We supply builders of assembly and packaging machines. Their robot and feed axes, some of them vertical, need a 1 kW AC servo motor with position feedback and a brake that holds the load when the power fails. It bolts to machines already drilled for the common 130 mm frame. No cooling air is available. We expect to sell 12,000 a year.

The customers' drive supplies three phases from a 320 V link, 4.5 A continuous and 14.5 A peak, 24 V for the brake, and 5 V for feedback. It reads 2,500 pulses a turn over three signal pairs. The power cable arrives from the flange end and screws onto M42 x 1.5. The feedback cable drops from above and fits an MS3102A 20-29P receptacle.

| Item | Target or limit |
|---|---|
| Mounting | 130 mm square; pilot 110 h7, 5 mm high; four 9 mm holes on 145 mm, for M8 |
| Shaft end | 22 h6, tip 55 mm from the mounting face; 6 x 6 x 40 key; M6 end thread |
| Torque | 4.78 N m continuous to 2,000 rpm; 14.3 N m peak |
| Top speed | 3,000 rpm |
| Shaft load | 980 N radial, 30 mm before the mounting face, with 392 N axial toward the motor |
| Bearing life at that load | 20,000 h at 2,000 rpm |
| Holding torque, power off | at least 6 N m |
| Cogging | at most 2.5% of continuous torque, peak to peak |
| Length behind mounting face | at most 230 mm |
| Height above shaft axis | at most 140 mm |
| Mass | at most 10 kg |
| Surroundings | still air up to 40 °C; IP54 |
| Factory cost | at most €180 |

**Design reasoning**

The belt pull sets the bearings, so I start there. It acts 30 mm in front of the mounting face. I measure every station from that face, rearward. With bearing centres at 21 and 149 mm, the front bearing carries 980 x 179/128 = 1,370 N and the rear one 390 N. A 6206 with a rating of about 19.5 kN lasts (19.5/1.37)³ = 2,880 million turns, or 24,000 h at 2,000 rpm. The 392 N push is 0.29 of the radial load, too little to count in a C3 bearing. A 6205, at 14 kN, would last about 9,000 h, so the front bearing is a 6206.

**Where the brake goes**

Behind the rear bearing the brake would be easy to reach, but that bearing would move about 33 mm forward. The front load rises to 980 x 146/95 = 1,506 N and the life drops to about 18,000 h, below target. I put the brake between stator and rear shield. A bought spring-applied unit, 96 mm across and 33 mm long, holds 8 N m. Its 47 mm bore passes over the 42 mm rear bearing, a 6004, so the two overlap by 7 mm of length. Brake and rear shield come off together, the disc sliding off a splined hub.

**Torque from 4.5 A**

I choose twelve teeth with one coil each and eight poles. A distributed winding would need roughly 25 mm of end turns at each end. Mine needs 11.5 mm in front and 17 mm behind, cover included. The other would make the motor some 20 mm longer, use more copper and need coils inserted, where mine are wound in place by a needle.

The stack is 50 mm long, 122 mm across and has a 74 mm bore. Forty-four turns of 0.9 mm wire per tooth should give 75 V at 1,000 rpm, an estimate to be tested. Then 4.5 A gives √3 x 75 x 4.5/105 = 5.6 N m cold, and about 5.0 N m once hot magnets have lost a tenth. The same sum at 14.5 A gives 16 N m hot, less some saturation. At 3,000 rpm the voltage peaks at 75 x 3 x √2 = 318 V, against a 320 V link. More turns would lose the top speed. One turn fewer would peak at 311 V and still give 4.9 N m hot, but it raises the speed by only 2%; at 41 turns the torque is lost.

The rotor carries eight NdFeB magnets, 21 mm wide and 7 mm thick, on a laminated core. A magnet of 46 g at 32 mm radius pulls outward with about 145 N at 3,000 rpm. The glue bears that over 1,050 mm², at 0.14 MPa, and a 0.3 mm glass band backs it up. The magnets' crown has a 17 mm radius, which widens the gap toward the pole edges. I estimate 0.08 N m of cogging. At a pole's middle 0.7 mm of running clearance remains over the band.

**An aluminium body round a steel stack**

Housing and castings come to about 2.4 kg in aluminium. In iron they would add some 4 kg and break the mass limit. The housing has one section from end to end, so it is extruded in 6063, sawn to 144 mm and bored. The two shields, encoder cover and connector box vary in depth and are die-cast in A380. A €40,000 die spread over one year's 12,000 pieces is €3.30 each, far less than milling a shield from plate. In return the castings need draft, even walls near 3.5 mm and 0.6 mm of stock on most machined faces.

The stack is shrunk in with 0.2 mm of interference, 0.13 to 0.27 mm within tolerance. Aluminium outgrows steel by 0.0014 mm per kelvin on this diameter, so the slackest fit lets go about 95 K above room temperature. At 160 °C the housing opens by 0.40 mm and drops over the tightest stack with 0.13 mm to spare.

The slackest fit has little grip left when the thermistor trips. If the stack turned, a vertical axis would drop its load with the brake released, so an M3 set screw through the housing reaches 1.5 mm into a notch in the stack's rim. The notch lets the stack turn by 0.3° either way from the middle, 0.6° at most. At 16 N m the screw carries 16/0.0604 = 265 N, about 60 MPa in its core. Threadlocker seals its hole.

Each corner of the housing is notched for the M8 heads. The notch wall stands 6.8 mm from the bolt's centre, just enough for a 13 mm head and too little for a washer.

**Holding the shaft in place**

The C45 shaft is largest at a 39 mm collar and steps down both ways. Bending at the 22 mm shoulder is 980 x 23/1,045 = 22 MPa, even tripled by notches far below C45's 250 MPa or so in reversed bending, so the bearings and bores set its diameters. The front bearing is fixed: collar and circlip hold its inner ring, shield and keeper plate its outer ring. The axial push passes through the circlip, the bearing and the keeper into four M4 screws, about 98 N each.

I leave steel liners out of the shields to save cost. At 70 K above room temperature the front seat opens by about 0.04 mm and loses its 0.02 mm of grip. The bearing therefore stands 0.15 mm proud of its boss, for the keeper to clamp. A bearing up to 0.12 mm narrow, and 0.01 mm of growth, leave only 0.02 mm of that for the seat's depth. The rear bearing slides against a wave washer as the housing grows, and an O-ring in its seat resists creep.

**Heat, feedback and leads**

The windings come to about 0.75 ohm a phase and lose 3 x 4.5² x 0.75 = 46 W cold, more when hot. The brake coil adds 18 W while released. I expect about 91 °C at the rear shield, so the kit encoder is a 120 °C grade. That heat also burns a hand, so the housing carries a hot-surface symbol next to the rating plate, and the mounting instructions, yet to be written, must ask for a guard on the machine wherever hands can reach the motor. A turned recess centres the encoder, and the shoulder of an 8 mm stub sets its 1.7 mm gap. The tip of a 130 °C thermistor reaches into a slot.

A ring-shaped board joins the coils in star. Three phase leads run from it to a socket in a window in the housing's top, beside the brake's socket. Each of the phase leads has a service loop, so that the socket can come out far enough to pull the gasket over it. The power receptacle's axis is 102 mm above the shaft. For the cable's nut that leaves 16 mm between its 42 mm shell and the housing, and 9 mm over the box's foot. The box ends at 126.6 mm. The earth pin stands 2 mm longer than the others and has its own leads to screws in the box and on the housing. The encoder cable is clipped to the rear shield and ends at the upward receptacle in the cover.

O-rings of 1.5 mm cord seal both shields and the cover. Gaskets seal the box and both receptacles, and a 28 mm lip seal runs on a track that is induction-hardened to 55 HRC and plunge-ground.

**Putting it together**

The stator is wound, soldered and varnished in the open, then the hot housing is lowered over it. Once that has cooled, the set screw locks the stack. The rotor is built up with its front shield and guided in from the front. The rear shield, with the brake already on it, closes the back. Then come the encoder, which stores its zero while direct current holds a pole in line, the cover, and the box with its plugs. For service the encoder cover comes off with four screws. The box's front screws lie under the power receptacle, which has to come off first.

**Check against the brief**

- Mounting and shaft end: met, with 130 mm square, pilot 110 h7 x 5, 9 mm holes on 145 mm; 22 h6, 55 mm, key 6 x 6 x 40, M6. The shaft's shoulder stands 2 mm ahead of the pilot, so a pulley clears it.
- Continuous and peak torque: about 5.0 and 16 N m by estimate, for 4.78 and 14.3, less iron loss and seal drag, which must be worked out; to be tested.
- Top speed: to be tested. The link has almost no voltage in hand, so expect little torque there, least with cold magnets. Either the drive weakens the field, which the buyer has to confirm, or it must feed more current to fewer turns.
- Shaft load and bearing life: met by calculation, 24,000 h for 20,000 at the front, the worse end. The grease's life when hot is still to be checked with the maker.
- Holding torque: met, 8 N m for 6.
- Cogging: 1.7% by estimate; to be tested.
- Length: met, 203.5 mm of 230. Height: met, 126.6 mm of 140.
- Mass: about 9 kg by estimate; to be weighed.
- IP54 and running in 40 °C air: to be tested.
- Drive and cables: 24 V, 5 V, 2,500 pulses on three pairs, M42 x 1.5 and 20-29P match. Open questions to the buyer are the pin layouts, and whether the drive has a thermistor input and reads the rotor's angle at power-up.
- Cost: not costed; quotes must show before release whether it keeps to €180. Dies, an extruded housing, needle-wound coils, a kit encoder and unlined shields serve it.

There are two weak spots, and both stay open. The front bearing relies on its keeper when hot, so its seat needs a depth tolerance and more nip. Without washers, 18 kN in an M8 bolt would press 260 MPa into the flange under its head. The mounting instructions must therefore limit the preload to about 10 kN. That gives 145 MPa, under A380's yield of about 160, and at a friction of 0.1 the four bolts grip with 4 kN, against 1.2 kN from belt and torque.

design.py (build123d, millimetres) builds the pieces and their assembly, and ends with product, the parts list, where each made piece names the folder of its shop programs. Its other words: bodies: what moves as one, the first standing still; joins: how the copies of a body hold; joints: a tree, each at 0 in the pose drawn; loose: taken away before the rest moves; cables: drawn only; order: each copy with the way it comes from, and how far; show: about six seconds of the product at work; stands: false if it is held, hung or bolted down; mounted: what a wall, door or bench holds; in_place: wound, tied or threaded where it sits; carries: the load of its use; yearly: how many are made in a year; spec: the ratings, loads, sizes and flows of such a product; drives: what moves each axis; tools: tool points with their payload; tolerances: datums, sizes and fits that matter, by piece. Part 1 of 3:

FILE: design.py
"""AC servo motor, 130 mm flange, 1 kW at 2000 rpm, with holding brake and encoder.

Pieces are drawn with z along the shaft, pointing to the rear, and y up.
A station (..._AT) is a distance behind the mounting face.
"""
import functools
import math

from build123d import *


# ---------------------------------------------------------------- frame and mounting face
FRAME = 130
HALF = FRAME / 2
FLANGE_T = 12
FLANGE_R = 17
MOUNT_PCD, MOUNT_HOLE = 145, 9  # for M8 bolts
PILOT_D, PILOT_H, PILOT_CHAMFER = 109.98, 5, 1.2  # 110 h7
RECESS_D, RECESS_FLOOR, RECESS_BLEND = 97, 8, 4.5
HUB_D = 53
RIBS, RIB_W = 8, 2.5
TIE_X, TIE_Y = 57, 38  # the M6 screws of both shields
TIE_BORE, TIE_BORE_DEPTH, TIE_THREAD = 11, 6.5, 17
POCKET_FLOOR = 6  # the flange is cored from behind, but solid round the mounting bolts
SIDE_POCKET = [(62.6, 12, 1), (62.6, 30.5, 1.2), (55.2, 30.5, 1.2)]
TOP_POCKET = [(32.5, 62.6, 1.2), (42.8, 62.6, 1.2), (42.8, 45.9, 1.2), (32.5, 53.9, 1.2)]
ROUND_POCKETS, ROUND_POCKET_D = [(48.9, 41.7), (60.4, 47.2), (47.2, 60.4)], 3.4
CLEAR = {3: 3.4, 4: 4.5, 6: 6.6}  # ISO 273, medium
TAP_DRILL = {3: 2.5, 4: 3.3, 6: 5}
PITCH = {3: 0.5, 4: 0.7, 6: 1}

# ---------------------------------------------------------------- die castings
STOCK = 0.6  # on machined faces
WALL = 3.5
DRAFT_OUT, DRAFT_IN = 1.5, 3
ROOT_R = 0.8  # at the foot of ribs and bosses

# ---------------------------------------------------------------- housing
HOUSING_L = 144
REAR_AT = FLANGE_T + HOUSING_L
NOTCH, NOTCH_R = 44.5, 6  # room for the heads of the mounting bolts
BEAD_R, BEAD_Y = 6, 40.5
TOP_GROOVES = [(29.5, 34.5, 6.5), (37, 41.5, 3.5)]  # from, to, depth
SIDE_GROOVES = [(19.5, 24, 2.5), (26.5, 31.5, 5)]
HOUSING_BORE = 116  # as extruded
SPIGOT_D, SPIGOT_L, SPIGOT_PLAY = 123, 6, 0.06
ORING_CORD, GROOVE_W, GROOVE_DEPTH, GROOVE_FROM = 1.5, 2, 1.2, 2
WINDOW_W, WINDOW_L, WINDOW_R, WINDOW_X, WINDOW_AT = 21, 11.2, 2.5, -3.1, 131.3  # for the sockets of motor and brake
EARTH_X, EARTH_AT, EARTH_SPOT_W, EARTH_SPOT = 12.2, 123.5, 8.6, 0.3  # the lug's seat is milled, and masked from the paint
FOOT_THREAD, FOOT_RUN_OUT = 7.1, 1.6  # blind holes under the box; the run-out is in pitches

# ---------------------------------------------------------------- bearings and seal
SEAL_D, SEAL_OD, SEAL_W, SEAL_AT = 28, 45, 7, 0.5  # a trade size, in form AS of DIN 3760
SEAL_LAND_D = 41
FRONT_BEARING, FRONT_BEARING_AT = (30, 62, 16), 13  # 6206
REAR_BEARING, REAR_BEARING_AT = (20, 42, 12), 143  # 6004, small enough for the brake to pass over it
FRONT_SEAT_FIT, REAR_SEAT_PLAY = 0.02, 0.02  # N6 for the fixed bearing, G6 for the one that slides
CREEP_RING_D, CREEP_RING_Z = 41.5, 6  # an O-ring in the rear seat keeps the outer ring from creeping round when hot
WAVE_OD, WAVE_ID, WAVE_T, WAVE_H, WAVE_SPLIT = 42.8, 35.5, 0.5, 2, 4  # it springs into a relief behind the rear seat
WAVE_RELIEF_W = 4.3  # wider than the free washer is high, so that only the bearing holds it down
KEEPER_AT = FRONT_BEARING_AT + FRONT_BEARING[2]
KEEPER_T, KEEPER_BORE, KEEPER_PCD, KEEPER_EAR = 2.5, 54, 81, 6.5
KEEPER_THREAD = 9.5
KEEPER_NIP = 0.15  # the bearing stands proud of its boss, so the keeper always presses on the outer ring
FRONT_BOSS_END = KEEPER_AT - KEEPER_NIP
FRONT_CLIP = dict(shaft=30, t=1.5, groove=28.6, slot=1.6, lug=5, back=3.5)  # DIN 471
HUB_CLIP = dict(shaft=25, t=1.2, groove=23.9, slot=1.3, lug=4.4, back=3)  # DIN 471

# ---------------------------------------------------------------- stator
SLOTS = 12
SHEET, SHEETS = 0.5, 100
STACK_AT, STACK_L = 48, SHEET * SHEETS
STACK_END = STACK_AT + STACK_L
STATOR_D, STATOR_BORE = 122, 74
SHRINK_FIT = 0.2  # at the slack end of its limits, the aluminium housing still grips the stack when the thermistor trips
TOOTH_W, SHOE_U, YOKE_U, SLOT_MOUTH = 11, 39.5, 53.5, 3  # u: along the tooth, from the axis
RIM_NOTCH_W, RIM_NOTCH_H = 3.6, 1.5  # one behind each tooth, for the weld seams, the fixture that clocks the stack and the screw that locks it
STACK_SCREW_L, STACK_SCREW_ANGLE, STACK_SCREW_AT = 5, 225, STACK_AT + STACK_L / 2  # M3, in a lower corner of the housing and a notch without a seam
STACK_SCREW_SEAT = (STATOR_D + SHRINK_FIT) / 2 - RIM_NOTCH_H
LINER_T, LINER_BEND, LINER_CUFF = 0.3, 1, 2.8  # with its cuffs the liner keeps 3 mm of creepage at both ends of a slot
LINER_TIP_R, NEEDLE_LANE = 44, 2.4  # its lips do the same along the slot's mouth, on both sides of the winding needle
SADDLE_H, SADDLE_R, CHEEK_T, CHEEK_H, CHEEK_W, INSULATOR_PLAY = 4, 1.2, 1.3, 11.5, (17.2, 20), 0.05
POST_U, POST_D, POST_H = (38.9, 53.9), 3, 6.5  # a post in each cheek, for a terminal pin
PEG_HOLE, PEG_L = 2, 3  # under the outer post a peg locates the insulator in the stack
PIN_D, PIN_L, PIN_SUNK, PIN_FIT, WRAPS = 1.2, 12, 3.5, 0.01, 3  # each end of a coil is wrapped round a terminal pin
WIRE_D, TURNS, COIL_BUILD = 0.9, 44, (3.4, 5)  # 75 V at 1000 rpm; the pack's thickness at shoe and yoke
BOARD_OD, BOARD_ID, BOARD_T = 111.2, 74.4, 1.6
PIN_HOLE, LEAD_HOLE, LEAD_R, LEAD_STEP = 1.5, 1.5, 53.6, 8  # the step is an angle
LOOP_ANGLE, LOOP_W = 62, 13.5  # the service loop of the phase leads turns back at this angle
LOOP_LANES = {"U": (6, 53, 53.5), "V": (8, 55, 55.5), "W": (6, 57, 57)}  # behind the end-turn cover; from the axis at the turn, and under the socket
PROBE_D, PROBE_L, PROBE_R, PROBE_ANGLE = 3.5, 18, 46, 120  # it reaches into a slot, between two coils
HOOD_OD, HOOD_ID, HOOD_H, HOOD_T, HOOD_LIP = 115, 71, 17, 1.5, 7  # end-turn cover
HOOD_PEG_D, HOOD_PEG_R, HOOD_PEG_ANGLES = 1.8, 53.3, (67, 249)  # two pegs clock it in the board, one way only

# ---------------------------------------------------------------- rotor
POLES = 8
ROTOR_D, ROTOR_BORE, ROTOR_FIT = 72, 36, 0.06
MAGNET_T, MAGNET_W, GLUE, LIP_H = 7, 21, 0.05, 1
MAGNET_CROWN = 17  # this radius opens the gap toward a pole's edges, and keeps cogging under 2% of the rated torque
ROTOR_KEYWAY = 2.8  # under a pole, with its like opposite for balance
BAND_T = 0.3
PLATE_D, PLATE_T = 71, 3  # balance plates

# ---------------------------------------------------------------- shaft
SHAFT_D, SHAFT_OUT = 22, 55  # 22 h6
SHOULDER_OUT = PILOT_H + 2  # a pulley that is pushed home stays clear of the pilot
END_THREAD, END_THREAD_L = 6, 20  # DIN 332 D
KEY, KEY_SEAT, KEY_FROM_TIP = (6, 6, 40), 3.5, 5  # DIN 6885 A
HUB_KEY, HUB_KEY_SEAT = (8, 7, 18), 4  # DIN 6885 A
COLLAR_D, SPACER_D, NECK_D, STUB_D = 39, 30, 14, 8
STUB_FLAT = 0.5  # in line with the keys: it clocks the encoder's hub to a pole
SEAT_FIT, KEY_FIT = 0.01, 0.02  # k5 and P9
SLEEVE_D, SLEEVE_L, SLEEVE_END, SLEEVE_GRIP = 24.6, 47, 1.5, 0.5
GATE_PIP_D, GATE_DIMPLE, SLEEVE_DIMPLE_D, CAP_DIMPLE_D = 1.4, 0.3, 6, 3.5  # in the middle of the sleeve's nose and of the caps

# ---------------------------------------------------------------- brake
BRAKE_D, BRAKE_L = 96, 33
BRAKE_AT = REAR_AT - SPIGOT_L - BRAKE_L
BRAKE_FLANGE, BRAKE_DISC, BRAKE_ARMATURE, BRAKE_GAP = 3.5, 4.5, 4.8, 0.2
BRAKE_PCD, BRAKE_THREAD, BRAKE_PILOT, BRAKE_PILOT_L, BRAKE_BORE = 84, 10, 52, 8, 47
BRAKE_HUB_L, BRAKE_HUB_AT = 20, BRAKE_AT  # it ends a puller's claw short of the rear bearing
SPLINES, SPLINE_ROOT, SPLINE_TIP, SPLINE_PLAY = 18, 43, 46, 0.05
BRAKE_POST_D, BRAKE_POST_R = 7, 43

# ---------------------------------------------------------------- rear shield, encoder and cover
REAR_T = 7
REAR_LEDGE, LUG_R, LUG_Y = 46, 6.5, 41.3
EARTH_LUG = [(-7, HALF - 3), (-12, HALF + 10, 3), (-22, HALF + 10, 3), (-31, HALF - 3)]
EARTH_LUG_HOLE = (-22, HALF + 2.5)  # outer earthing point, M4, masked from the paint; a key passes the feedback plug
COVER_AT = REAR_AT + REAR_T
COVER_D, COVER_L, COVER_END = 106, 40.5, 3
COVER_SEAT_D, COVER_SEAT_L = 100, 7
COVER_PCD, COVER_EAR_T, COVER_EAR_W, COVER_THREAD = 114, 6, 10, 8.5
PAD_D, PAD_EAR_W, PAD_Y, PAD_HOLE, PAD_THREAD = 36, 6.6, 57, 29.5, 5.5  # seat of the feedback receptacle
ENCODER_SUNK, ENCODER_PLAY, EAR_POCKET_D = 2, 0.04, 9  # a turned recess centres the encoder
ENCODER_AT = COVER_AT + COVER_SEAT_L - ENCODER_SUNK
ENCODER_D, ENCODER_H, ENCODER_PCD, ENCODER_EAR_T, ENCODER_THREAD = 35, 14.7, 40, 4, 7
ENCODER_HUB_D, ENCODER_HUB_L, ENCODER_HUB_BORE_L, ENCODER_HUB_AT = 13, 10, 6, ENCODER_AT + 1
ENCODER_GAP, SET_SCREW_Z = 1.7, 3
SHAFT_END = ENCODER_HUB_AT + ENCODER_HUB_BORE_L - 0.5  # the hub stops on the stub's shoulder, which sets the gap
SIGNAL_PLUG, SIGNAL_PLUG_Y, SIGNAL_PLUG_Z = (12, 7, 3.4), -19.5, 9.7  # nine ways at 1.25; where its back lies on the encoder
SIGNAL_PLUG_GRIP = 0.06  # its friction lock
CABLE_D, CABLE_LOOP, CLIP_Y = 5.4, 37, -13  # the encoder's cable runs this far from the axis
CLIP_W, CLIP_T, CLIP_REACH, CLIP_THREAD = 10, 1, 8.5, 6.5

# ---------------------------------------------------------------- connector box and receptacles
GASKET_T, GASKET_SET = 1, 0.8  # free and clamped
BOX_AT, BOX_L = 113, 28  # its face, and the length of its head
BOX_W, BOX_R, BOX_CROWN, BOX_NECK = 48, 7, 0.8, 44
BOX_PARTING = 1.5  # the face stands this far before the neck
FOOT_T, FOOT_OUT, FOOT_SEAT, FOOT_SPOT = 6.6, 9, 6, 7.5
FOOT_X = 19.5
FOOT_Z = (-FOOT_OUT / 2, BOX_L + FOOT_OUT / 2)
CONNECTOR_Y = 102  # above the axis
BOX_RISE = CONNECTOR_Y - HALF
SEAT_W, SEAT_L, SEAT_R, SEAT_PLAY = 44.6, 29.6, 4.5, 0.3  # the gasket's recess in the foot
GROMMET_L, GROMMET_GRIP = 7, 0.2
BOX_THREAD = 7.5
STUD_X, STUD_Y, STUD_Z, STUD_BOSS, STUD_THREAD = 10, BOX_RISE - 3, 23.5, 9, 8.6  # the box's earth screw, on a faced boss masked from the paint
WAY_PITCH, WAY_WALL, MOTOR_WAYS, BRAKE_WAYS, BRAKE_SOCKET_X = 3.5, 0.6, 3, 1, -9.7  # two rows of so many ways
SOCKET_L, SOCKET_SUNK, PLUG_L, PLUG_NOSE, LATCH_W, LATCH_BARB = 15, 5, 7, 8, 3, 0.5
POWER = dict(flange=46, t=3, holes=37, shell=42, front=21, barrel=33, back=6)  # M42 x 1.5 coupling
FEEDBACK = dict(flange=38.1, t=2.5, holes=29.4, shell=31.75, front=18.5, barrel=28.6, back=6)  # MS3102A 20-29P
PIN_R, CUP_L, INSERT_RIB = 10.5, 5, 0.8
EARTH_PIN_LEAD = 2  # the earth pin makes first and breaks last
CAP_D, CAP_L, CAP_END = 45.5, 17, 1.5
FEEDBACK_CAP_D, FEEDBACK_CAP_L = 35.2, 13
CAP_WALL, CAP_FLATS, CAP_GRIP, CAP_DRAFT = 1.4, 6, 0.5, 0.6
LABEL_L, LABEL_W, LABEL_T, LABEL_AT = 60, 30, 0.5, 84
HEAT_LABEL_SIDE, HEAT_LABEL_T, HEAT_LABEL_AT = 25, 0.2, 135
TAG_D, TAG_T, TAG_REACH, TAG_H, TAG_L, BARREL_D = 8, 0.8, 7.5, 11, 12, 4  # earth lugs, angled and straight
LOCK_OD, LOCK_B, LOCK_T = 7.6, 1.5, 0.9  # DIN 127 B

# ---------------------------------------------------------------- limits, under and over the sizes as drawn
STATOR_LIMITS, ROTOR_LIMITS = [-0.055, 0.055], [-0.035, 0.035]  # the stamped sides of both shrink fits
JOURNAL_LIMITS = [-0.008, 0.001]  # 30 k5 and 20 k5
FRONT_SEAT_LIMITS, REAR_SEAT_LIMITS = [-0.013, 0.006], [-0.011, 0.005]  # 62 N6 and 42 G6
PILOT_LIMITS = [-0.015, 0.02]  # 110 h7
STATION_LIMIT = 0.03  # on each of the four lengths that set the encoder's gap


# ================================================================ helpers
def slope(angle, length):
    return length * math.tan(math.radians(angle))


def polar(radius, angle):
    return radius * math.cos(math.radians(angle)), radius * math.sin(math.radians(angle))


def circle_of(pcd, count, start=0):
    return [polar(pcd / 2, start + 360 * k / count) for k in range(count)]


def corners_of(x, y):
    return [(x, y), (-x, y), (-x, -y), (x, -y)]


def turn(corners, angle):
    c, s = polar(1, angle)
    return [(x * c - y * s, x * s + y * c, *rest) for x, y, *rest in corners]


def four_ways(quarter):
    """A whole outline from its first quadrant, which runs anticlockwise."""
    half = quarter + [(-x, y, *r) for x, y, *r in reversed(quarter)]
    return half + [(-x, -y, *r) for x, y, *r in half]


def rounding(before, corner, after):
    """Start, middle and end of the arc that rounds a corner (x, y, radius)."""
    here = Vector(*corner[:2])
    back, on = (Vector(*before[:2]) - here).normalized(), (Vector(*after[:2]) - here).normalized()
    half, radius = math.acos(back.dot(on)) / 2, corner[2]
    leg = radius / math.tan(half)
    return here + back * leg, here + (back + on).normalized() * (radius / math.sin(half) - radius), here + on * leg


def outline(corners, plane=Plane.XY):
    """A face through corners (x, y) or (x, y, radius)."""
    if sum(a[0] * b[1] - a[1] * b[0] for a, b in zip(corners, corners[1:] + corners[:1])) < 0:
        corners = corners[::-1]
    bends = [rounding(a, b, c) if len(b) == 3 else [Vector(*b)] for a, b, c in zip(corners[-1:] + corners[:-1], corners, corners[1:] + corners[:1])]
    edges = []
    for bend, following in zip(bends, bends[1:] + bends[:1]):
        if len(bend) == 3:
            edges.append(Edge.make_three_point_arc(*bend))
        edges.append(Edge.make_line(bend[-1], following[0]))
    return plane * Face(Wire(edges))


def section(corners):
    """A half section (radius, z) to revolve."""
    return outline(corners, Plane.XZ)


def swarf(profile, toward):
    """All that lies between a turned profile and the level `toward`."""
    return section(profile + [(profile[-1][0], toward), (profile[0][0], toward)])


def ring(inner, outer, low, high):
    return section([(inner, low), (outer, low), (outer, high), (inner, high)])


def drill_depth(size, thread, run_out=3):
    return thread + run_out * PITCH[size]


def tapped(size, thread, run_out=3):
    """A blind tapped hole from z = 0 down, with the drill's point."""
    core, depth = TAP_DRILL[size] / 2, drill_depth(size, thread, run_out)
    with BuildPart() as hole:
        revolve(section([(0, 0), (size / 2, 0), (size / 2, -thread), (core, -thread), (core, -depth), (0, -depth - slope(31, core))]), Axis.Z)
    return hole.part


def threads(size, mouths, way, length):
    return [{"male": False, "d": size, "pitch": PITCH[size], "from": list(m), "to": [a + b * length for a, b in zip(m, way)]} for m in mouths]


def facing_up(y):
    """A plane at height y that looks up: its own y runs toward the shaft end."""
    return Plane(origin=(0, y, 0), x_dir=(1, 0, 0), z_dir=(0, 1, 0))


def looking_forward(z):
    return Plane(origin=(0, 0, z), x_dir=(-1, 0, 0), z_dir=(0, 0, -1))


MOUNT_HOLES = circle_of(MOUNT_PCD, 4, 45)
TIE_HOLES = corners_of(TIE_X, TIE_Y)
KEEPER_HOLES = circle_of(KEEPER_PCD, 4, 45)
BRAKE_HOLES = circle_of(BRAKE_PCD, 4)
COVER_HOLES = circle_of(COVER_PCD, 4, 45)
ENCODER_HOLES = circle_of(ENCODER_PCD, 2)
CLIP_HOLE = (CLIP_REACH - CABLE_LOOP, CLIP_Y)
POWER_HOLES = corners_of(POWER["holes"] / 2, POWER["holes"] / 2)
FEEDBACK_HOLES = corners_of(FEEDBACK["holes"] / 2, FEEDBACK["holes"] / 2)
FOOT_HOLES = [(x, z) for z in FOOT_Z for x in (-FOOT_X, FOOT_X)]
SPIGOT_R = (SPIGOT_D - SPIGOT_PLAY) / 2
SPIGOT_IN = SPIGOT_D / 2 - 3.2
BEYOND = 95  # a radius outside the corners
STANDING = (Align.CENTER, Align.CENTER, Align.MIN)
TOOTH_ANGLES = [90 + (k + 0.5) * 360 / SLOTS for k in range(SLOTS)]  # a slot stands on top
POLE_ANGLES = [k * 360 / POLES for k in range(POLES)]


# ================================================================ front shield
FRONT_SEAT_R = (FRONT_BEARING[1] - FRONT_SEAT_FIT) / 2
FRONT_SPIGOT_END = FLANGE_T + SPIGOT_L
PILOT_PROFILE = [(RECESS_D / 2 - 2, -PILOT_H), (PILOT_D / 2 - PILOT_CHAMFER, -PILOT_H), (PILOT_D / 2, PILOT_CHAMFER - PILOT_H), (PILOT_D / 2, 0), (BEYOND, 0)]
SEAL_PROFILE = [(RECESS_D / 2 - 1.3, 0), (SEAL_OD / 2 + 0.3, 0), (SEAL_OD / 2, 0.8), (SEAL_OD / 2, SEAL_AT + SEAL_W), (SEAL_LAND_D / 2 - 2, SEAL_AT + SEAL_W)]
FRONT_SPIGOT_PROFILE = [(SPIGOT_IN - 2, FRONT_SPIGOT_END), (SPIGOT_R - 0.5, FRONT_SPIGOT_END), (SPIGOT_R, FRONT_SPIGOT_END - 0.8), (SPIGOT_R, FLANGE_T), (BEYOND, FLANGE_T)]
FRONT_SEAT_PROFILE = [(FRONT_SEAT_R + 0.4, FRONT_BOSS_END), (FRONT_SEAT_R, FRONT_BOSS_END - 0.7), (FRONT_SEAT_R, FRONT_BEARING_AT), (KEEPER_BORE / 2, FRONT_BEARING_AT),
                      (KEEPER_BORE / 2, FRONT_BEARING_AT - 0.8), (SEAL_LAND_D / 2, FRONT_BEARING_AT - 0.8), (SEAL_LAND_D / 2, SEAL_AT + SEAL_W - 1.5)]


def flank(half, top, foot, draft, rooted):
    """One side of a rib or boss. A rooted one runs out into the floor at `foot` with a radius."""
    spread, sunk = half + slope(draft, abs(foot - top)), foot + math.copysign(1, foot - top)
    return [(half, top), (spread, foot, ROOT_R), (spread + 1.5 * ROOT_R, foot), (spread + 1.5 * ROOT_R, sunk)] if rooted else [(half, top), (spread, foot)]


def rib(start, end, width, top, foot, draft, rooted=False):
    """A radial rib along x, `width` wide at the level `top`."""
    side = flank(width / 2, top, foot, draft, rooted)
    with BuildPart() as web:
        extrude(outline(side + [(-y, *rest) for y, *rest in reversed(side)], Plane.YZ.offset(start)), end - start)
    return web.part


def boss(d, top, foot, draft, rooted=False):
    side = flank(d / 2, top, foot, draft, rooted)
    with BuildPart() as post:
        revolve(section([(0, top), *side, (0, side[-1][1])]), Axis.Z)
    return post.part


def is_rib_root(edge):
    """Where a rib's flank meets the hub, floor or wall of the recess."""
    middle = edge @ 0.5
    radius, pitch = math.hypot(middle.X, middle.Y), 2 * math.pi / RIBS
    beside = radius * math.sin(abs((math.atan2(middle.Y, middle.X) + pitch / 2) % pitch - pitch / 2))
    return 0.1 - STOCK < middle.Z < RECESS_FLOOR + 0.1 and HUB_D / 2 - 0.1 < radius < RECESS_D / 2 and RIB_W / 4 < beside < RIB_W


def flange_cores(back):
    """All that the die leaves hollow in the flange's corners."""
    depth = back - POCKET_FLOOR
    with BuildPart() as cores:
        for pocket in (SIDE_POCKET, turn(SIDE_POCKET, 90), TOP_POCKET):
            extrude(outline(pocket, looking_forward(back)), depth, taper=DRAFT_IN)
        with BuildSketch(Plane.XY.offset(back)):
            with Locations(*ROUND_POCKETS):
                Circle(ROUND_POCKET_D / 2)
        extrude(amount=-depth, taper=DRAFT_IN)
        fillet(cores.edges().group_by(Axis.Z)[0], 0.5)
        mirror(about=Plane.YZ)
        mirror(about=Plane.XZ)
        with Locations(*MOUNT_HOLES):
            add(boss(MOUNT_HOLE - 1.6, -STOCK, back, 2))
        with Locations(*TIE_HOLES):
            add(boss(TIE_BORE - 1.6, TIE_BORE_DEPTH - STOCK, -STOCK, DRAFT_IN))
            add(boss(CLEAR[6] - 1.4, TIE_BORE_DEPTH - STOCK, back, DRAFT_IN))
    return cores.part


@functools.cache
def front_shield_casting():
    back, boss_end, spigot_end = FLANGE_T + STOCK, FRONT_BOSS_END + STOCK, FRONT_SPIGOT_END + STOCK
    web, gutter, seal_floor = RECESS_FLOOR + WALL, WALL + 1, SEAL_AT + SEAL_W - STOCK
    recess = RECESS_D / 2
    with BuildPart() as casting:
        with BuildSketch(Plane.XY.offset(-STOCK)):
            RectangleRounded(FRAME, FRAME, FLANGE_R)
        extrude(amount=back + STOCK, taper=DRAFT_OUT)
        Cylinder(SPIGOT_R - 1, 2 * boss_end, mode=Mode.SUBTRACT)
        revolve(section([
            (SEAL_OD / 2 - 0.6, -STOCK), (SEAL_OD / 2 - 1, seal_floor), (SEAL_LAND_D / 2 - 0.9, seal_floor),  # seal bore
            (SEAL_LAND_D / 2 - 0.5, FRONT_BEARING_AT + 0.5), (FRONT_SEAT_R - 1.2, FRONT_BEARING_AT + 0.5, 1), (FRONT_SEAT_R - 0.5, boss_end),  # bearing seat
            (FRONT_SEAT_R + 4, boss_end), (FRONT_SEAT_R + 4.6, web, 1.5),  # bearing boss
            (recess + WALL - 0.6, web, 2), (recess + WALL - 0.1, gutter, 1.5), (SPIGOT_IN - 0.6, gutter, 1.5),  # cored from behind
            (SPIGOT_IN, spigot_end), (SPIGOT_R + 0.6, spigot_end), (SPIGOT_R + 0.9, back), (SPIGOT_R + 0.9, -STOCK),
            (PILOT_D / 2 + 0.8, -STOCK, 0.6), (PILOT_D / 2 + 0.6, -PILOT_H - STOCK), (recess, -PILOT_H - STOCK),
            (recess - slope(DRAFT_IN, RECESS_FLOOR + PILOT_H + STOCK), RECESS_FLOOR, RECESS_BLEND),
            (HUB_D / 2 + slope(DRAFT_IN, RECESS_FLOOR + STOCK), RECESS_FLOOR, 1.5), (HUB_D / 2, -STOCK)]), Axis.Z)
        with PolarLocations(0, RIBS):
            add(rib(HUB_D / 2 - 1, recess + 1, RIB_W, -STOCK, RECESS_FLOOR + 1, 2))
        fillet(casting.edges().filter_by(is_rib_root), ROOT_R)
        with PolarLocations(0, RIBS):
            add(rib(FRONT_SEAT_R + 2, recess, 3, FRONT_SPIGOT_END - 2, web, 2, rooted=True))
            add(rib(recess, SPIGOT_IN + 1, 3, FRONT_SPIGOT_END - 2, gutter, 2, rooted=True))
        with Locations(*KEEPER_HOLES):
            add(boss(8, boss_end, web, 0.8, rooted=True))
        with PolarLocations(0, 4, 45):
            add(rib(FRONT_SEAT_R + 2, KEEPER_PCD / 2, 2.5, boss_end, FRONT_SPIGOT_END - 3, 1))
        add(flange_cores(back), mode=Mode.SUBTRACT)
    return casting.part


def make_front_shield():
    with BuildPart() as shield:
        add(front_shield_casting())
        for profile in (PILOT_PROFILE, SEAL_PROFILE):
            revolve(swarf(profile, -2 * PILOT_H), Axis.Z, mode=Mode.SUBTRACT)
        for profile in (FRONT_SPIGOT_PROFILE, FRONT_SEAT_PROFILE + [(0, FRONT_SEAT_PROFILE[-1][1])], [(0, FRONT_BOSS_END), (BEYOND, FRONT_BOSS_END)]):
            revolve(swarf(profile, KEEPER_AT + 5), Axis.Z, mode=Mode.SUBTRACT)
        revolve(ring(SPIGOT_R - GROOVE_DEPTH, HALF, FLANGE_T + GROOVE_FROM, FLANGE_T + GROOVE_FROM + GROOVE_W), Axis.Z, mode=Mode.SUBTRACT)
        with Locations(*MOUNT_HOLES):
            Hole(MOUNT_HOLE / 2, KEEPER_AT)
        with Locations(*[Pos(x, y, 0) * Rot(180, 0, 0) for x, y in TIE_HOLES]):
            CounterBoreHole(CLEAR[6] / 2, TIE_BORE / 2, TIE_BORE_DEPTH, KEEPER_AT)
        with Locations(*[(x, y, FRONT_BOSS_END) for x, y in KEEPER_HOLES]):
            add(tapped(4, KEEPER_THREAD), mode=Mode.SUBTRACT)
    return shield.part


# ================================================================ housing
def bead(y, radius, ledge):
    """Corners of the round lug at the end of a notch's ledge, from the side inward."""
    rise = y + radius - ledge
    reach = HALF - radius - slope(15, radius)
    return [(HALF, y + radius, radius - 0.1), (reach, y + radius, radius - 0.3), (reach - rise / slope(28, 1), ledge, 2)]


def housing_outline():
    quarter = []
    for start, end, depth in SIDE_GROOVES:
        quarter += [(HALF, start, 0.5), (HALF - depth, start, 1), (HALF - depth, end, 1), (HALF, end, 0.5)]
    quarter += bead(BEAD_Y, BEAD_R, NOTCH) + [(NOTCH, NOTCH, NOTCH_R), (NOTCH, HALF, 1.2)]
    for start, end, depth in reversed(TOP_GROOVES):
        quarter += [(end, HALF, 0.5), (end, HALF - depth, 1), (start, HALF - depth, 1), (start, HALF, 0.5)]
    return four_ways(quarter)


STATOR_SEAT = (STACK_AT - FLANGE_T - 2, STACK_END - FLANGE_T)
HOUSING_FRONT_PROFILE = [(SPIGOT_D / 2 + 0.5, 0), (SPIGOT_D / 2, 1.2), (SPIGOT_D / 2, STATOR_SEAT[0] - 1.5), (STATOR_D / 2, STATOR_SEAT[0]),
                         (STATOR_D / 2, STATOR_SEAT[1]), (HOUSING_BORE / 2 - 0.5, STATOR_SEAT[1])]
HOUSING_REAR_PROFILE = [(SPIGOT_D / 2 + 0.5, HOUSING_L), (SPIGOT_D / 2, HOUSING_L - 1.2), (SPIGOT_D / 2, HOUSING_L - SPIGOT_L - 0.5), (HOUSING_BORE / 2 - 0.5, HOUSING_L - SPIGOT_L - 0.5)]
HOUSING_FOOT_HOLES = [(x, HALF, BOX_AT + z - FLANGE_T) for x, z in FOOT_HOLES]
HOUSING_EARTH_HOLE = (EARTH_X, HALF, EARTH_AT - FLANGE_T)


def make_housing():
    with BuildPart() as housing:
        extrude(outline(housing_outline()), HOUSING_L)
        Hole(HOUSING_BORE / 2)
        revolve(swarf(HOUSING_FRONT_PROFILE, -1), Axis.Z, mode=Mode.SUBTRACT)
        revolve(swarf(HOUSING_REAR_PROFILE, HOUSING_L + 1), Axis.Z, mode=Mode.SUBTRACT)
        with Locations(*[Pos(x, y, z) * Rot(flip, 0, 0) for x, y in TIE_HOLES for z, flip in ((0, 180), (HOUSING_L, 0))]):
            add(tapped(6, TIE_THREAD), mode=Mode.SUBTRACT)
        with BuildSketch(facing_up(HALF)):
            with Locations((WINDOW_X, FLANGE_T - WINDOW_AT)):
                RectangleRounded(WINDOW_W, WINDOW_L, WINDOW_R)
            with Locations((EARTH_X, FLANGE_T - EARTH_AT)):
                Circle(2)
        extrude(amount=-HALF / 4, mode=Mode.SUBTRACT)
        with BuildSketch(facing_up(HALF)):
            with Locations((EARTH_X, FLANGE_T - EARTH_AT - TAG_REACH / 2)):
                SlotCenterToCenter(TAG_REACH, EARTH_SPOT_W, rotation=90)
        extrude(amount=-EARTH_SPOT, mode=Mode.SUBTRACT)
        with Locations(Pos(0, 0, STACK_SCREW_AT - FLANGE_T) * Rot(0, 0, STACK_SCREW_ANGLE) * Rot(0, 90, 0)):
            Cylinder(1.5, BEYOND, align=STANDING, mode=Mode.SUBTRACT)
        with Locations(*[Pos(mouth) * facing_up(0).location for mouth in HOUSING_FOOT_HOLES]):
            add(tapped(4, FOOT_THREAD, FOOT_RUN_OUT), mode=Mode.SUBTRACT)
    return housing.part


# ================================================================ rear shield
REAR_SEAT_R = (REAR_BEARING[1] + REAR_SEAT_PLAY) / 2
REAR_BOSS_END = REAR_BEARING_AT - REAR_AT
REAR_FLOOR = REAR_BOSS_END + REAR_BEARING[2] + WAVE_H
REAR_TOP = REAR_T + COVER_SEAT_L
ENCODER_FLOOR, ENCODER_SEAT_R = REAR_TOP - ENCODER_SUNK, (ENCODER_D + ENCODER_PLAY) / 2
COVER_SPIGOT_R = (COVER_SEAT_D - SPIGOT_PLAY) / 2
BRAKE_PILOT_R = (BRAKE_PILOT - SPIGOT_PLAY) / 2
REAR_SPIGOT_PROFILE = [(REAR_SEAT_R - 2, REAR_BOSS_END), (BRAKE_PILOT_R - 0.6, REAR_BOSS_END), (BRAKE_PILOT_R, REAR_BOSS_END + 0.6), (BRAKE_PILOT_R, -SPIGOT_L),
                       (SPIGOT_R - 0.5, -SPIGOT_L), (SPIGOT_R, 0.8 - SPIGOT_L), (SPIGOT_R, 0), (BEYOND, 0)]
REAR_SEAT_PROFILE = [(REAR_SEAT_R + 0.4, REAR_BOSS_END), (REAR_SEAT_R, REAR_BOSS_END + 0.7), (REAR_SEAT_R, REAR_FLOOR), (NECK_D / 2, REAR_FLOOR)]
REAR_BACK_PROFILE = [(ENCODER_HUB_D / 2 + 4, REAR_TOP), (COVER_SPIGOT_R - 0.5, REAR_TOP), (COVER_SPIGOT_R, REAR_TOP - 0.8), (COVER_SPIGOT_R, REAR_T), (BEYOND, REAR_T)]
ENCODER_SEAT_PROFILE = [(ENCODER_SEAT_R + 0.4, REAR_TOP), (ENCODER_SEAT_R, REAR_TOP - 0.4), (ENCODER_SEAT_R, ENCODER_FLOOR), (ENCODER_HUB_D / 2 + 4, ENCODER_FLOOR)]
REAR_SEAT_GROOVES = [(CREEP_RING_D / 2 + ORING_CORD, REAR_BOSS_END + CREEP_RING_Z - GROOVE_W / 2, GROOVE_W),  # floor's radius, from, width
                     (WAVE_OD / 2, REAR_FLOOR - WAVE_RELIEF_W, WAVE_RELIEF_W)]


@functools.cache
def rear_shield_casting():
    back, top, low, boss_end = REAR_T + STOCK, REAR_TOP + STOCK, -SPIGOT_L - STOCK, REAR_BOSS_END - STOCK
    web, hole, collar = REAR_T - WALL, NECK_D / 2 + 2, ENCODER_D / 2 + 2.5
    with BuildPart() as casting:
        extrude(outline(four_ways(bead(LUG_Y, LUG_R, REAR_LEDGE) + [(NOTCH, REAR_LEDGE, NOTCH_R - 1), (NOTCH, HALF, 2.5)]), Plane.XY.offset(-STOCK)), back + STOCK, taper=DRAFT_OUT)
        extrude(outline(EARTH_LUG, Plane.XY.offset(-STOCK)), back + STOCK, taper=DRAFT_OUT)
        Cylinder(SPIGOT_R - 1, 2 * top, mode=Mode.SUBTRACT)
        revolve(section([
            (hole, REAR_FLOOR - 0.6), (REAR_SEAT_R - 1.2, REAR_FLOOR - 0.6, 1), (REAR_SEAT_R - 0.5, boss_end), (BRAKE_PILOT_R + 0.5, boss_end),
            (BRAKE_PILOT_R + 1.1, web, 1.5), (SPIGOT_IN - 0.6, web, 1.5), (SPIGOT_IN, low), (SPIGOT_R + 0.6, low), (SPIGOT_R + 0.9, -STOCK), (SPIGOT_R + 0.9, back),
            (COVER_SPIGOT_R + 0.9, back), (COVER_SPIGOT_R + 0.6, top), (COVER_SPIGOT_R - 3, top), (COVER_SPIGOT_R - 3.5, REAR_T, 0.8),
            (collar + 0.4, REAR_T, 1), (collar, top), (collar - 3, top), (collar - 3.2, ENCODER_FLOOR + STOCK), (collar - 5, ENCODER_FLOOR + STOCK), (collar - 5.4, REAR_FLOOR + WALL, 1),
            (hole + 0.4, REAR_FLOOR + WALL)]), Axis.Z)
        with PolarLocations(0, 8):
            add(rib(BRAKE_PILOT_R - 1, SPIGOT_IN + 1, 3, 2 - SPIGOT_L, web, 2, rooted=True))
        with Locations(*BRAKE_HOLES):
            add(boss(9.5, low, web, 2, rooted=True))
            add(boss(3, web, low, DRAFT_IN), mode=Mode.SUBTRACT)  # cored lead of the screw hole
        with Locations(*COVER_HOLES):
            add(boss(8, low, web, 2, rooted=True))
            add(boss(2.5, 0, back, DRAFT_IN), mode=Mode.SUBTRACT)  # cored lead of the tapped hole
        with Locations(*ENCODER_HOLES):
            add(boss(7, ENCODER_FLOOR + STOCK, REAR_T, 2, rooted=True))
        with Locations(CLIP_HOLE):
            add(boss(8, top, REAR_T, 2, rooted=True))
            add(rib(-CLIP_REACH - CABLE_D / 2, 0, 3, top, REAR_T, 2, rooted=True))  # the cable's saddle
    return casting.part


def make_rear_shield():
    with BuildPart() as shield:
        add(rear_shield_casting())
        for profile in (REAR_SPIGOT_PROFILE, REAR_SEAT_PROFILE):
            revolve(swarf(profile, REAR_BOSS_END - 5), Axis.Z, mode=Mode.SUBTRACT)
        for profile in (REAR_BACK_PROFILE, ENCODER_SEAT_PROFILE):
            revolve(swarf(profile, REAR_TOP + 5), Axis.Z, mode=Mode.SUBTRACT)
        for floor, start, width in REAR_SEAT_GROOVES:
            revolve(ring(REAR_SEAT_R - 1, floor, start, start + width), Axis.Z, mode=Mode.SUBTRACT)
        revolve(ring(SPIGOT_R - GROOVE_DEPTH, HALF, -GROOVE_FROM - GROOVE_W, -GROOVE_FROM), Axis.Z, mode=Mode.SUBTRACT)
        revolve(ring(COVER_SPIGOT_R - GROOVE_DEPTH, HALF, REAR_T + GROOVE_FROM, REAR_T + GROOVE_FROM + GROOVE_W), Axis.Z, mode=Mode.SUBTRACT)
        with Locations(*TIE_HOLES):
            Hole(CLEAR[6] / 2, REAR_TOP)
        with Locations(*BRAKE_HOLES):
            Hole(CLEAR[4] / 2, REAR_TOP)
        with Locations(EARTH_LUG_HOLE):
            Hole(2, REAR_TOP)
        with Locations(*[(x, y, REAR_T) for x, y in COVER_HOLES]):
            add(tapped(4, COVER_THREAD), mode=Mode.SUBTRACT)
        with Locations(*[(x, y, ENCODER_FLOOR) for x, y in ENCODER_HOLES]):
            Cylinder(EAR_POCKET_D / 2, 2 * ENCODER_SUNK, align=STANDING, mode=Mode.SUBTRACT)
            add(tapped(3, ENCODER_THREAD), mode=Mode.SUBTRACT)
        with Locations((*CLIP_HOLE, REAR_TOP)):
            add(tapped(4, CLIP_THREAD), mode=Mode.SUBTRACT)
    return shield.part


# ================================================================ encoder cover
COVER_SEAT_PROFILE = [(COVER_SEAT_D / 2 + 0.5, 0), (COVER_SEAT_D / 2, 1.2), (COVER_SEAT_D / 2, COVER_SEAT_L + 0.5), (COVER_SEAT_D / 2 - 2, COVER_SEAT_L + 0.5)]
PAD_Z, PAD_BORE_L = COVER_L / 2, 12
PAD_HOLES = [(x, PAD_Z + z) for x, z in FEEDBACK_HOLES]


def cover_room():
    mouth, depth = COVER_SEAT_D / 2 - 0.5, COVER_L - COVER_END
    with BuildPart() as room:
        revolve(section([(0, -STOCK), (mouth, -STOCK), (mouth - slope(1.5, depth + STOCK), depth, 2.5), (0, depth)]), Axis.Z)
    return room.part


def cover_slide():
    """The side core that opens the pad."""
    low = COVER_SEAT_D / 2 - 6
    with BuildPart() as core:
        with Locations(facing_up(0).location * Pos(0, -PAD_Z)):
            add(boss(PAD_HOLE - 2.2, low, PAD_Y + 2, DRAFT_IN))
    return core.part


@functools.cache
def cover_casting():
    length = COVER_L + STOCK
    with BuildPart() as casting:
        revolve(section([(0, -STOCK), (COVER_D / 2, -STOCK), (COVER_D / 2 - slope(1.5, length), COVER_L, 5), (0, COVER_L)]), Axis.Z)
        with BuildSketch(facing_up(PAD_Y + STOCK)) as pad:
            with Locations((0, -PAD_Z)):
                Circle(PAD_D / 2)
                for angle in (45, -45):
                    SlotCenterToCenter(math.sqrt(2) * FEEDBACK["holes"], PAD_EAR_W, rotation=angle)
            fillet([v for v in pad.vertices() if math.hypot(v.X, v.Y + PAD_Z) < PAD_D / 2 + 0.01 and abs(v.Y + PAD_Z) > 1], 1.2)
        extrude(amount=-13, taper=-DRAFT_OUT)
        for angle in range(45, 360, 90):
            inner, tip, half = COVER_D / 2 - 6, (COVER_PCD + COVER_EAR_W) / 2, COVER_EAR_W / 2
            extrude(outline(turn([(inner, -half), (tip, -half, half - 0.2), (tip, half, half - 0.2), (inner, half)], angle), Plane.XY.offset(-STOCK)), COVER_EAR_T + STOCK, taper=2)
        skin = casting.faces().sort_by(SortBy.AREA)[-1]
        fillet([e for e in skin.edges() if 0 < e.center().Z < COVER_EAR_T + 0.1 and e.center().Y < 45], ROOT_R)
        add(cover_room(), mode=Mode.SUBTRACT)
        add(cover_slide(), mode=Mode.SUBTRACT)
    return casting.part


def make_encoder_cover():
    with BuildPart() as cover:
        add(cover_casting())
        split(bisect_by=Plane.XY, keep=Keep.TOP)
        split(bisect_by=facing_up(PAD_Y), keep=Keep.BOTTOM)
        revolve(swarf(COVER_SEAT_PROFILE, -1), Axis.Z, mode=Mode.SUBTRACT)
        with Locations(*[(x, y, COVER_EAR_T / 2) for x, y in COVER_HOLES]):
            Cylinder(CLEAR[4] / 2, COVER_EAR_T, mode=Mode.SUBTRACT)
        with Locations(facing_up(PAD_Y).location * Pos(0, -PAD_Z)):
            Hole(PAD_HOLE / 2, PAD_BORE_L)
        with Locations(*[facing_up(PAD_Y).location * Pos(x, -z) for x, z in PAD_HOLES]):
            add(tapped(3, PAD_THREAD), mode=Mode.SUBTRACT)
    return cover.part


# ================================================================ connector box: origin under its face
FOOT_STOCK = 1.2
THROAT_W, THROAT_L, THROAT_Z = BOX_NECK - 2 * WALL, BOX_L - BOX_PARTING - 2 * WALL + 1, (BOX_L + BOX_PARTING) / 2
THROAT_H = 14.5  # above it the throat narrows between the screw bosses
FOOT_MIDDLE = sum(FOOT_Z) / 2


def box_room():
    """The core behind the receptacle, with a boss in each corner."""
    with BuildPart() as room:
        with BuildSketch(Plane.XY.offset(-STOCK)) as mouth:
            with Locations((0, BOX_RISE)):
                Rectangle(BOX_W - 8, BOX_W - 8)
            with Locations(*[(x, BOX_RISE + y) for x, y in POWER_HOLES]):
                Circle(3.6, mode=Mode.SUBTRACT)
            fillet(mouth.vertices(), 2)
        extrude(amount=BOX_L - WALL + STOCK, taper=2)
        with Locations((STUD_X, STUD_Y)):
            add(boss(STUD_BOSS, STUD_Z - STOCK, BOX_L, DRAFT_IN), mode=Mode.SUBTRACT)
    return room.part


def box_slide(reach=FOOT_STOCK + 1):
    """The side core that opens the foot for the leads."""
    with BuildPart() as core:
        with BuildSketch(facing_up(-reach)):
            with Locations((0, -THROAT_Z)):
                RectangleRounded(THROAT_W + 2 * slope(DRAFT_IN, reach), THROAT_L + 2 * slope(DRAFT_IN, reach), 3 + slope(DRAFT_IN, reach))
        extrude(amount=reach + THROAT_H, taper=DRAFT_IN)
        with BuildSketch(facing_up(THROAT_H)):
            with Locations((0, -THROAT_Z)):
                RectangleRounded(POWER["holes"] - 9, THROAT_L - 3, 3)
        extrude(amount=5.5, taper=DRAFT_IN)
    return core.part


@functools.cache
def box_casting():
    half, neck, parting = BOX_W / 2, BOX_NECK / 2, Plane.XY.offset(BOX_PARTING)
    head = [(-half, BOX_RISE - half, BOX_R), (half, BOX_RISE - half, BOX_R), (half, BOX_RISE + half, BOX_R), (0, BOX_RISE + half + BOX_CROWN, 300), (-half, BOX_RISE + half, BOX_R)]
    foot = [(-half, -FOOT_STOCK), (half, -FOOT_STOCK), (half, FOOT_T), (-half, FOOT_T)]
    with BuildPart() as casting:
        extrude(outline(foot, parting), BOX_L + FOOT_OUT - BOX_PARTING, taper=1)
        extrude(outline(foot, looking_forward(BOX_PARTING)), FOOT_OUT + BOX_PARTING, taper=DRAFT_OUT)
        upright = casting.edges().filter_by(lambda e: abs(e.tangent_at(0.5).Y) > 0.9).group_by(Axis.Z)
        fillet(upright[0] + upright[-1], 3)
        with BuildSketch(parting) as body:
            add(outline(head))
            with Locations((0, (BOX_RISE + 2) / 2)):
                Rectangle(BOX_NECK, BOX_RISE - 2)
            fillet([v for v in body.vertices() if abs(abs(v.X) - neck) < 0.01 and v.Y > FOOT_T], 2)
        extrude(amount=BOX_L - BOX_PARTING, taper=1)
        fillet([e for e in casting.edges() if abs(e.center().Z - BOX_L) < 0.01 and e.center().Y > FOOT_T], 2)
        extrude(outline(head, looking_forward(BOX_PARTING)), BOX_PARTING + STOCK, taper=DRAFT_IN)
        with Locations((STUD_X, STUD_Y)):
            add(boss(STUD_BOSS - 0.5, BOX_L + FOOT_OUT, BOX_L, DRAFT_OUT, rooted=True))
        add(box_room(), mode=Mode.SUBTRACT)
        add(box_slide(), mode=Mode.SUBTRACT)
    return casting.part


def make_connector_box():
    with BuildPart() as box:
        add(box_casting())
        split(bisect_by=facing_up(0), keep=Keep.TOP)
        with BuildSketch(facing_up(0)):
            with Locations((0, -FOOT_MIDDLE)):
                RectangleRounded(SEAT_W, SEAT_L, SEAT_R)
        extrude(amount=GASKET_SET, mode=Mode.SUBTRACT)  # the foot round it is the gasket's hard stop
        with Locations((0, BOX_RISE, 0)):
            Box(BOX_W + 4, BOX_W + 4, 2, align=(Align.CENTER, Align.CENTER, Align.MAX), mode=Mode.SUBTRACT)
        with Locations(*[facing_up(FOOT_T + 1).location * Pos(x, -z) for x, z in FOOT_HOLES]):
            CounterBoreHole(CLEAR[4] / 2, FOOT_SPOT / 2, FOOT_T + 1 - FOOT_SEAT, FOOT_T + 2)
        with Locations(*[Pos(x, BOX_RISE + y, 0) * Rot(180, 0, 0) for x, y in POWER_HOLES]):
            add(tapped(3, BOX_THREAD), mode=Mode.SUBTRACT)
        with Locations(Pos(STUD_X, STUD_Y, STUD_Z) * Rot(180, 0, 0)):
            Cylinder(STUD_BOSS / 2 + 0.5, 2 * STOCK, align=STANDING, mode=Mode.SUBTRACT)
            add(tapped(4, STUD_THREAD), mode=Mode.SUBTRACT)
    return box.part


# ================================================================ shaft: z is the station
HUB_END = BRAKE_HUB_AT + BRAKE_HUB_L
SHAFT_STEPS = [  # diameter, from, to
    (SHAFT_D, -SHAFT_OUT, -SHOULDER_OUT),
    (SEAL_D, -SHOULDER_OUT, SEAL_AT + SEAL_W + 1),
    (FRONT_BEARING[0] + SEAT_FIT, SEAL_AT + SEAL_W + 1, KEEPER_AT),
    (COLLAR_D, KEEPER_AT, STACK_AT - PLATE_T),
    (ROTOR_BORE + ROTOR_FIT, STACK_AT - PLATE_T, STACK_END + PLATE_T + 2),
    (SPACER_D, STACK_END + PLATE_T + 2, BRAKE_HUB_AT),
    (HUB_CLIP["shaft"] - 0.02, BRAKE_HUB_AT, REAR_BEARING_AT),
    (REAR_BEARING[0] + SEAT_FIT, REAR_BEARING_AT, REAR_BEARING_AT + REAR_BEARING[2] + 0.5),
    (NECK_D, REAR_BEARING_AT + REAR_BEARING[2] + 0.5, ENCODER_HUB_AT),
    (STUB_D - 0.01, ENCODER_HUB_AT, SHAFT_END)]
SHAFT_CHAMFERS = [(1, 1), (0.7, 1.8), (0.4, 0.7), (0.3, 0.3), (0.3, 1.2), (0.3, 0.3), (0.3, 0.5), (0.3, 0.5), (0.3, 0.3), (0.4, 0.4)]  # across, along
COLLAR = 3  # the step from which the shaft falls both ways
CLIP_GROOVES = [(FRONT_CLIP, FRONT_BEARING_AT - FRONT_CLIP["slot"]), (HUB_CLIP, HUB_END)]
KEY_AT = KEY_FROM_TIP + KEY[2] / 2 - SHAFT_OUT

ROTOR_KEY_AT = STACK_AT + STACK_L / 2
HUB_KEY_AT = BRAKE_HUB_AT + BRAKE_HUB_L / 2
KEYWAYS = [(KEY[0] - KEY_FIT, KEY[2], KEY_AT, SHAFT_D / 2 - KEY_SEAT),  # width, length, middle, floor
           (KEY[0] - KEY_FIT, KEY[2], ROTOR_KEY_AT, ROTOR_BORE / 2 - KEY_SEAT),
           (HUB_KEY[0] - KEY_FIT, HUB_KEY[2], HUB_KEY_AT, HUB_CLIP["shaft"] / 2 - HUB_KEY_SEAT)]
FLAT_AT, FLAT_Y = ENCODER_HUB_AT + 1, STUB_D / 2 - STUB_FLAT
END_CENTRE_D, TAIL_CENTRE_D = 8.5, 3.5  # 60 degree centres


def shaft_profile(stock=()):
    """The outline from tip to tail; `stock` adds to the radius of each step."""
    profile = []
    for k, ((d, start, end), (across, along)) in enumerate(zip(SHAFT_STEPS, SHAFT_CHAMFERS)):
        r = d / 2 + (stock[k] if stock else 0)
        front = [(d / 2 - across, start), (r, start + along * (r - d / 2 + across) / across)] if k <= COLLAR else [(r, start)]
        back = [(r, end - along * (r - d / 2 + across) / across), (d / 2 - across, end)] if k >= COLLAR else [(r, end)]
        profile += front + back
    return profile


def make_shaft():
    with BuildPart() as shaft:
        revolve(section([(0, END_CENTRE_D / 2 / slope(30, 1) - SHAFT_OUT), (END_CENTRE_D / 2, -SHAFT_OUT), *shaft_profile(),
                         (TAIL_CENTRE_D / 2, SHAFT_END), (0, SHAFT_END - TAIL_CENTRE_D / 2 / slope(30, 1))]), Axis.Z)
        for clip, start in CLIP_GROOVES:
            revolve(ring(clip["groove"] / 2, COLLAR_D, start, start + clip["slot"]), Axis.Z, mode=Mode.SUBTRACT)
        for width, length, middle, floor in KEYWAYS:
            with BuildSketch(facing_up(floor)):
                with Locations((0, -middle)):
                    SlotOverall(length, width, rotation=90)
            extrude(amount=width, mode=Mode.SUBTRACT)
        with Locations((0, FLAT_Y, FLAT_AT)):
            Box(STUB_D, STUB_D, STUB_D, align=(Align.CENTER, Align.MIN, Align.MIN), mode=Mode.SUBTRACT)
        with Locations(Pos(0, 0, -SHAFT_OUT) * Rot(180, 0, 0)):
            add(tapped(END_THREAD, END_THREAD_L), mode=Mode.SUBTRACT)
    return shaft.part


# ================================================================ rotor
ROTOR_FLAT = ROTOR_D / 2 - MAGNET_T - GLUE
ROTOR_KEYWAYS = [turn([(x, y + ROTOR_BORE / 2, 0.25) for x, y in corners_of((KEY[0] + KEY_FIT) / 2, ROTOR_KEYWAY)], angle) for angle in (0, 180)]


def rotor_outline():
    edge = MAGNET_W / 2 + 0.1
    face = [(ROTOR_FLAT + LIP_H, -edge, 0.3), (ROTOR_FLAT, -edge, 0.3), (ROTOR_FLAT, edge, 0.3), (ROTOR_FLAT + LIP_H, edge, 0.3)]
    return [corner for angle in POLE_ANGLES for corner in turn(face, angle)]


def make_rotor_lamination():
    with BuildPart() as lamination:
        extrude(outline(rotor_outline()), SHEET)
        Hole(ROTOR_BORE / 2)
        for keyway in ROTOR_KEYWAYS:
            extrude(outline(keyway), SHEET, mode=Mode.SUBTRACT)
    return lamination.part


def make_magnet():
    with BuildPart() as magnet:
        with BuildSketch() as loaf:
            with Locations((ROTOR_D / 2, 0)):
                Rectangle(2 * MAGNET_T, MAGNET_W)
            with Locations((ROTOR_D / 2 - MAGNET_CROWN, 0)):
                Circle(MAGNET_CROWN, mode=Mode.INTERSECT)
            chamfer(loaf.vertices(), 0.3)
        extrude(amount=STACK_L)
    return magnet.part


def make_magnet_band():
    """It lies on the crowns, and runs straight from each to the next."""
    with BuildPart() as band:
        for radius, mode in ((MAGNET_CROWN + BAND_T, Mode.ADD), (MAGNET_CROWN, Mode.SUBTRACT)):
            corner = ROTOR_D / 2 - MAGNET_CROWN + radius / math.cos(math.pi / POLES)
            extrude(outline([(*polar(corner, angle), radius) for angle in POLE_ANGLES]), STACK_L, mode=mode)
    return band.part


PLATE_PROFILE = [(ROTOR_BORE / 2 + 0.4, PLATE_T), (ROTOR_BORE / 2, PLATE_T - 0.4), (ROTOR_BORE / 2, 0)]


def make_balance_plate():
    with BuildPart() as plate:
        revolve(section(PLATE_PROFILE + [(PLATE_D / 2, 0), (PLATE_D / 2, PLATE_T)]), Axis.Z)
    return plate.part


def keeper_outline():
    half = KEEPER_HOLES[0][0] + KEEPER_EAR
    return [(x, y, KEEPER_EAR) for x, y in corners_of(half, half)]


def make_bearing_keeper():
    with BuildPart() as keeper:
        extrude(outline(keeper_outline()), KEEPER_T)
        Hole(KEEPER_BORE / 2)
        with Locations(*KEEPER_HOLES):
            Hole(CLEAR[4] / 2)
    return keeper.part


# ================================================================ stator
SLOT_ANGLE = 180 / SLOTS
PEG_HOLES = circle_of(2 * POST_U[1], SLOTS, TOOTH_ANGLES[0])


def slot_edge(u, gap):
    """How far beside a tooth's middle the next slot's middle lies at u, less half a gap."""
    return slope(SLOT_ANGLE, u) - gap / 2 / math.cos(math.radians(SLOT_ANGLE))


def slot_outline(tooth):
    """The slot that follows a tooth; its mouth runs into the bore."""
    into_bore = STATOR_BORE / 2 - 3
    flank = turn([(into_bore, slot_edge(into_bore, SLOT_MOUTH)), (SHOE_U, slot_edge(SHOE_U, SLOT_MOUTH), 0.3), (SHOE_U, TOOTH_W / 2, 0.5), (YOKE_U, TOOTH_W / 2, 0.5)], -SLOT_ANGLE)
    root = (YOKE_U / math.cos(math.radians(SLOT_ANGLE)), 0, 1)
    return turn(flank + [root] + [(x, -y, *r) for x, y, *r in reversed(flank)], tooth + SLOT_ANGLE)


def make_stator_lamination():
    with BuildPart() as lamination:
        with BuildSketch():
            Circle((STATOR_D + SHRINK_FIT) / 2)
            Circle(STATOR_BORE / 2, mode=Mode.SUBTRACT)
            with PolarLocations(0, SLOTS):
                add(outline(slot_outline(TOOTH_ANGLES[0])), mode=Mode.SUBTRACT)
            with PolarLocations((STATOR_D + SHRINK_FIT) / 2, SLOTS, TOOTH_ANGLES[0]):
                RectangleRounded(2 * RIM_NOTCH_H, RIM_NOTCH_W, 0.3, mode=Mode.SUBTRACT)
            with Locations(*PEG_HOLES):
                Circle(PEG_HOLE / 2, mode=Mode.SUBTRACT)
        extrude(amount=SHEET)
    return lamination.part


def liner_path(inset):
    """From lip to lip round the slot that follows the tooth along x, so far in from the iron."""
    shoe, side, yoke, lane, radius = SHOE_U + inset, TOOTH_W / 2 + inset, YOKE_U - inset, NEEDLE_LANE + 2 * inset, LINER_BEND - inset
    half = [(LINER_TIP_R, -lane / 2)] + turn([(shoe, slot_edge(shoe, lane), radius), (shoe, side, radius), (yoke, side, radius)], -SLOT_ANGLE)
    root = (yoke / math.cos(math.radians(SLOT_ANGLE)), 0, radius)
    return turn(half + [root] + [(x, -y, *r) for x, y, *r in reversed(half)], SLOT_ANGLE)


def make_slot_liner():
    """One folded strip lines the whole slot, without a seam; z = 0 is the end of its front cuff."""
    with BuildPart() as liner:
        extrude(outline(liner_path(0) + liner_path(LINER_T)[::-1]), STACK_L + 2 * LINER_CUFF)
    return liner.part


COIL_IN, COIL_OUT, COIL_V = POST_U[0] + POST_D / 2 + 0.1, POST_U[1] - POST_D / 2 - 0.1, TOOTH_W / 2 + LINER_T
CHEEK_U = (SHOE_U - INSULATOR_PLAY - CHEEK_T, YOKE_U + INSULATOR_PLAY)


def saddle_core():
    with BuildPart() as core:
        with BuildSketch():
            with Locations((sum(POST_U) / 2, 0)):
                RectangleRounded(COIL_OUT - COIL_IN - 1, TOOTH_W - 2 * CHEEK_T - 0.5, 1)
        extrude(amount=SADDLE_H - CHEEK_T - 0.2, taper=DRAFT_IN)
    return core.part


def make_tooth_insulator():
    """Caps the end of the tooth that lies along x, between the cuffs of two liners; the board rests on its cheeks."""
    half = TOOTH_W / 2 - INSULATOR_PLAY
    with BuildPart() as insulator:
        extrude(outline([(-half, 0), (half, 0), (half - 0.05, SADDLE_H, SADDLE_R), (0.05 - half, SADDLE_H, SADDLE_R)], Plane.YZ.offset(POST_U[0])), POST_U[1] - POST_U[0])
        for start, width in zip(CHEEK_U, CHEEK_W):
            extrude(outline([(x + start + CHEEK_T / 2, y) for x, y in corners_of(CHEEK_T / 2, width / 2)]), CHEEK_H, taper=0.6)
        with Locations(*[(u, 0) for u in POST_U]):
            add(boss(POST_D + 1.2, POST_H, CHEEK_H, DRAFT_IN), mode=Mode.SUBTRACT)  # room for the wire round the pin
            add(boss(POST_D - 0.15, POST_H, 0, 0.6))
        with Locations(*[(u, 0, POST_H - PIN_SUNK) for u in POST_U]):
            Cylinder((PIN_D - PIN_FIT) / 2, PIN_SUNK, align=STANDING, mode=Mode.SUBTRACT)
        with Locations((POST_U[1], 0)):
            add(boss(PEG_HOLE - 0.3, -PEG_L, 0, 2))
        add(saddle_core(), mode=Mode.SUBTRACT)
    return insulator.part
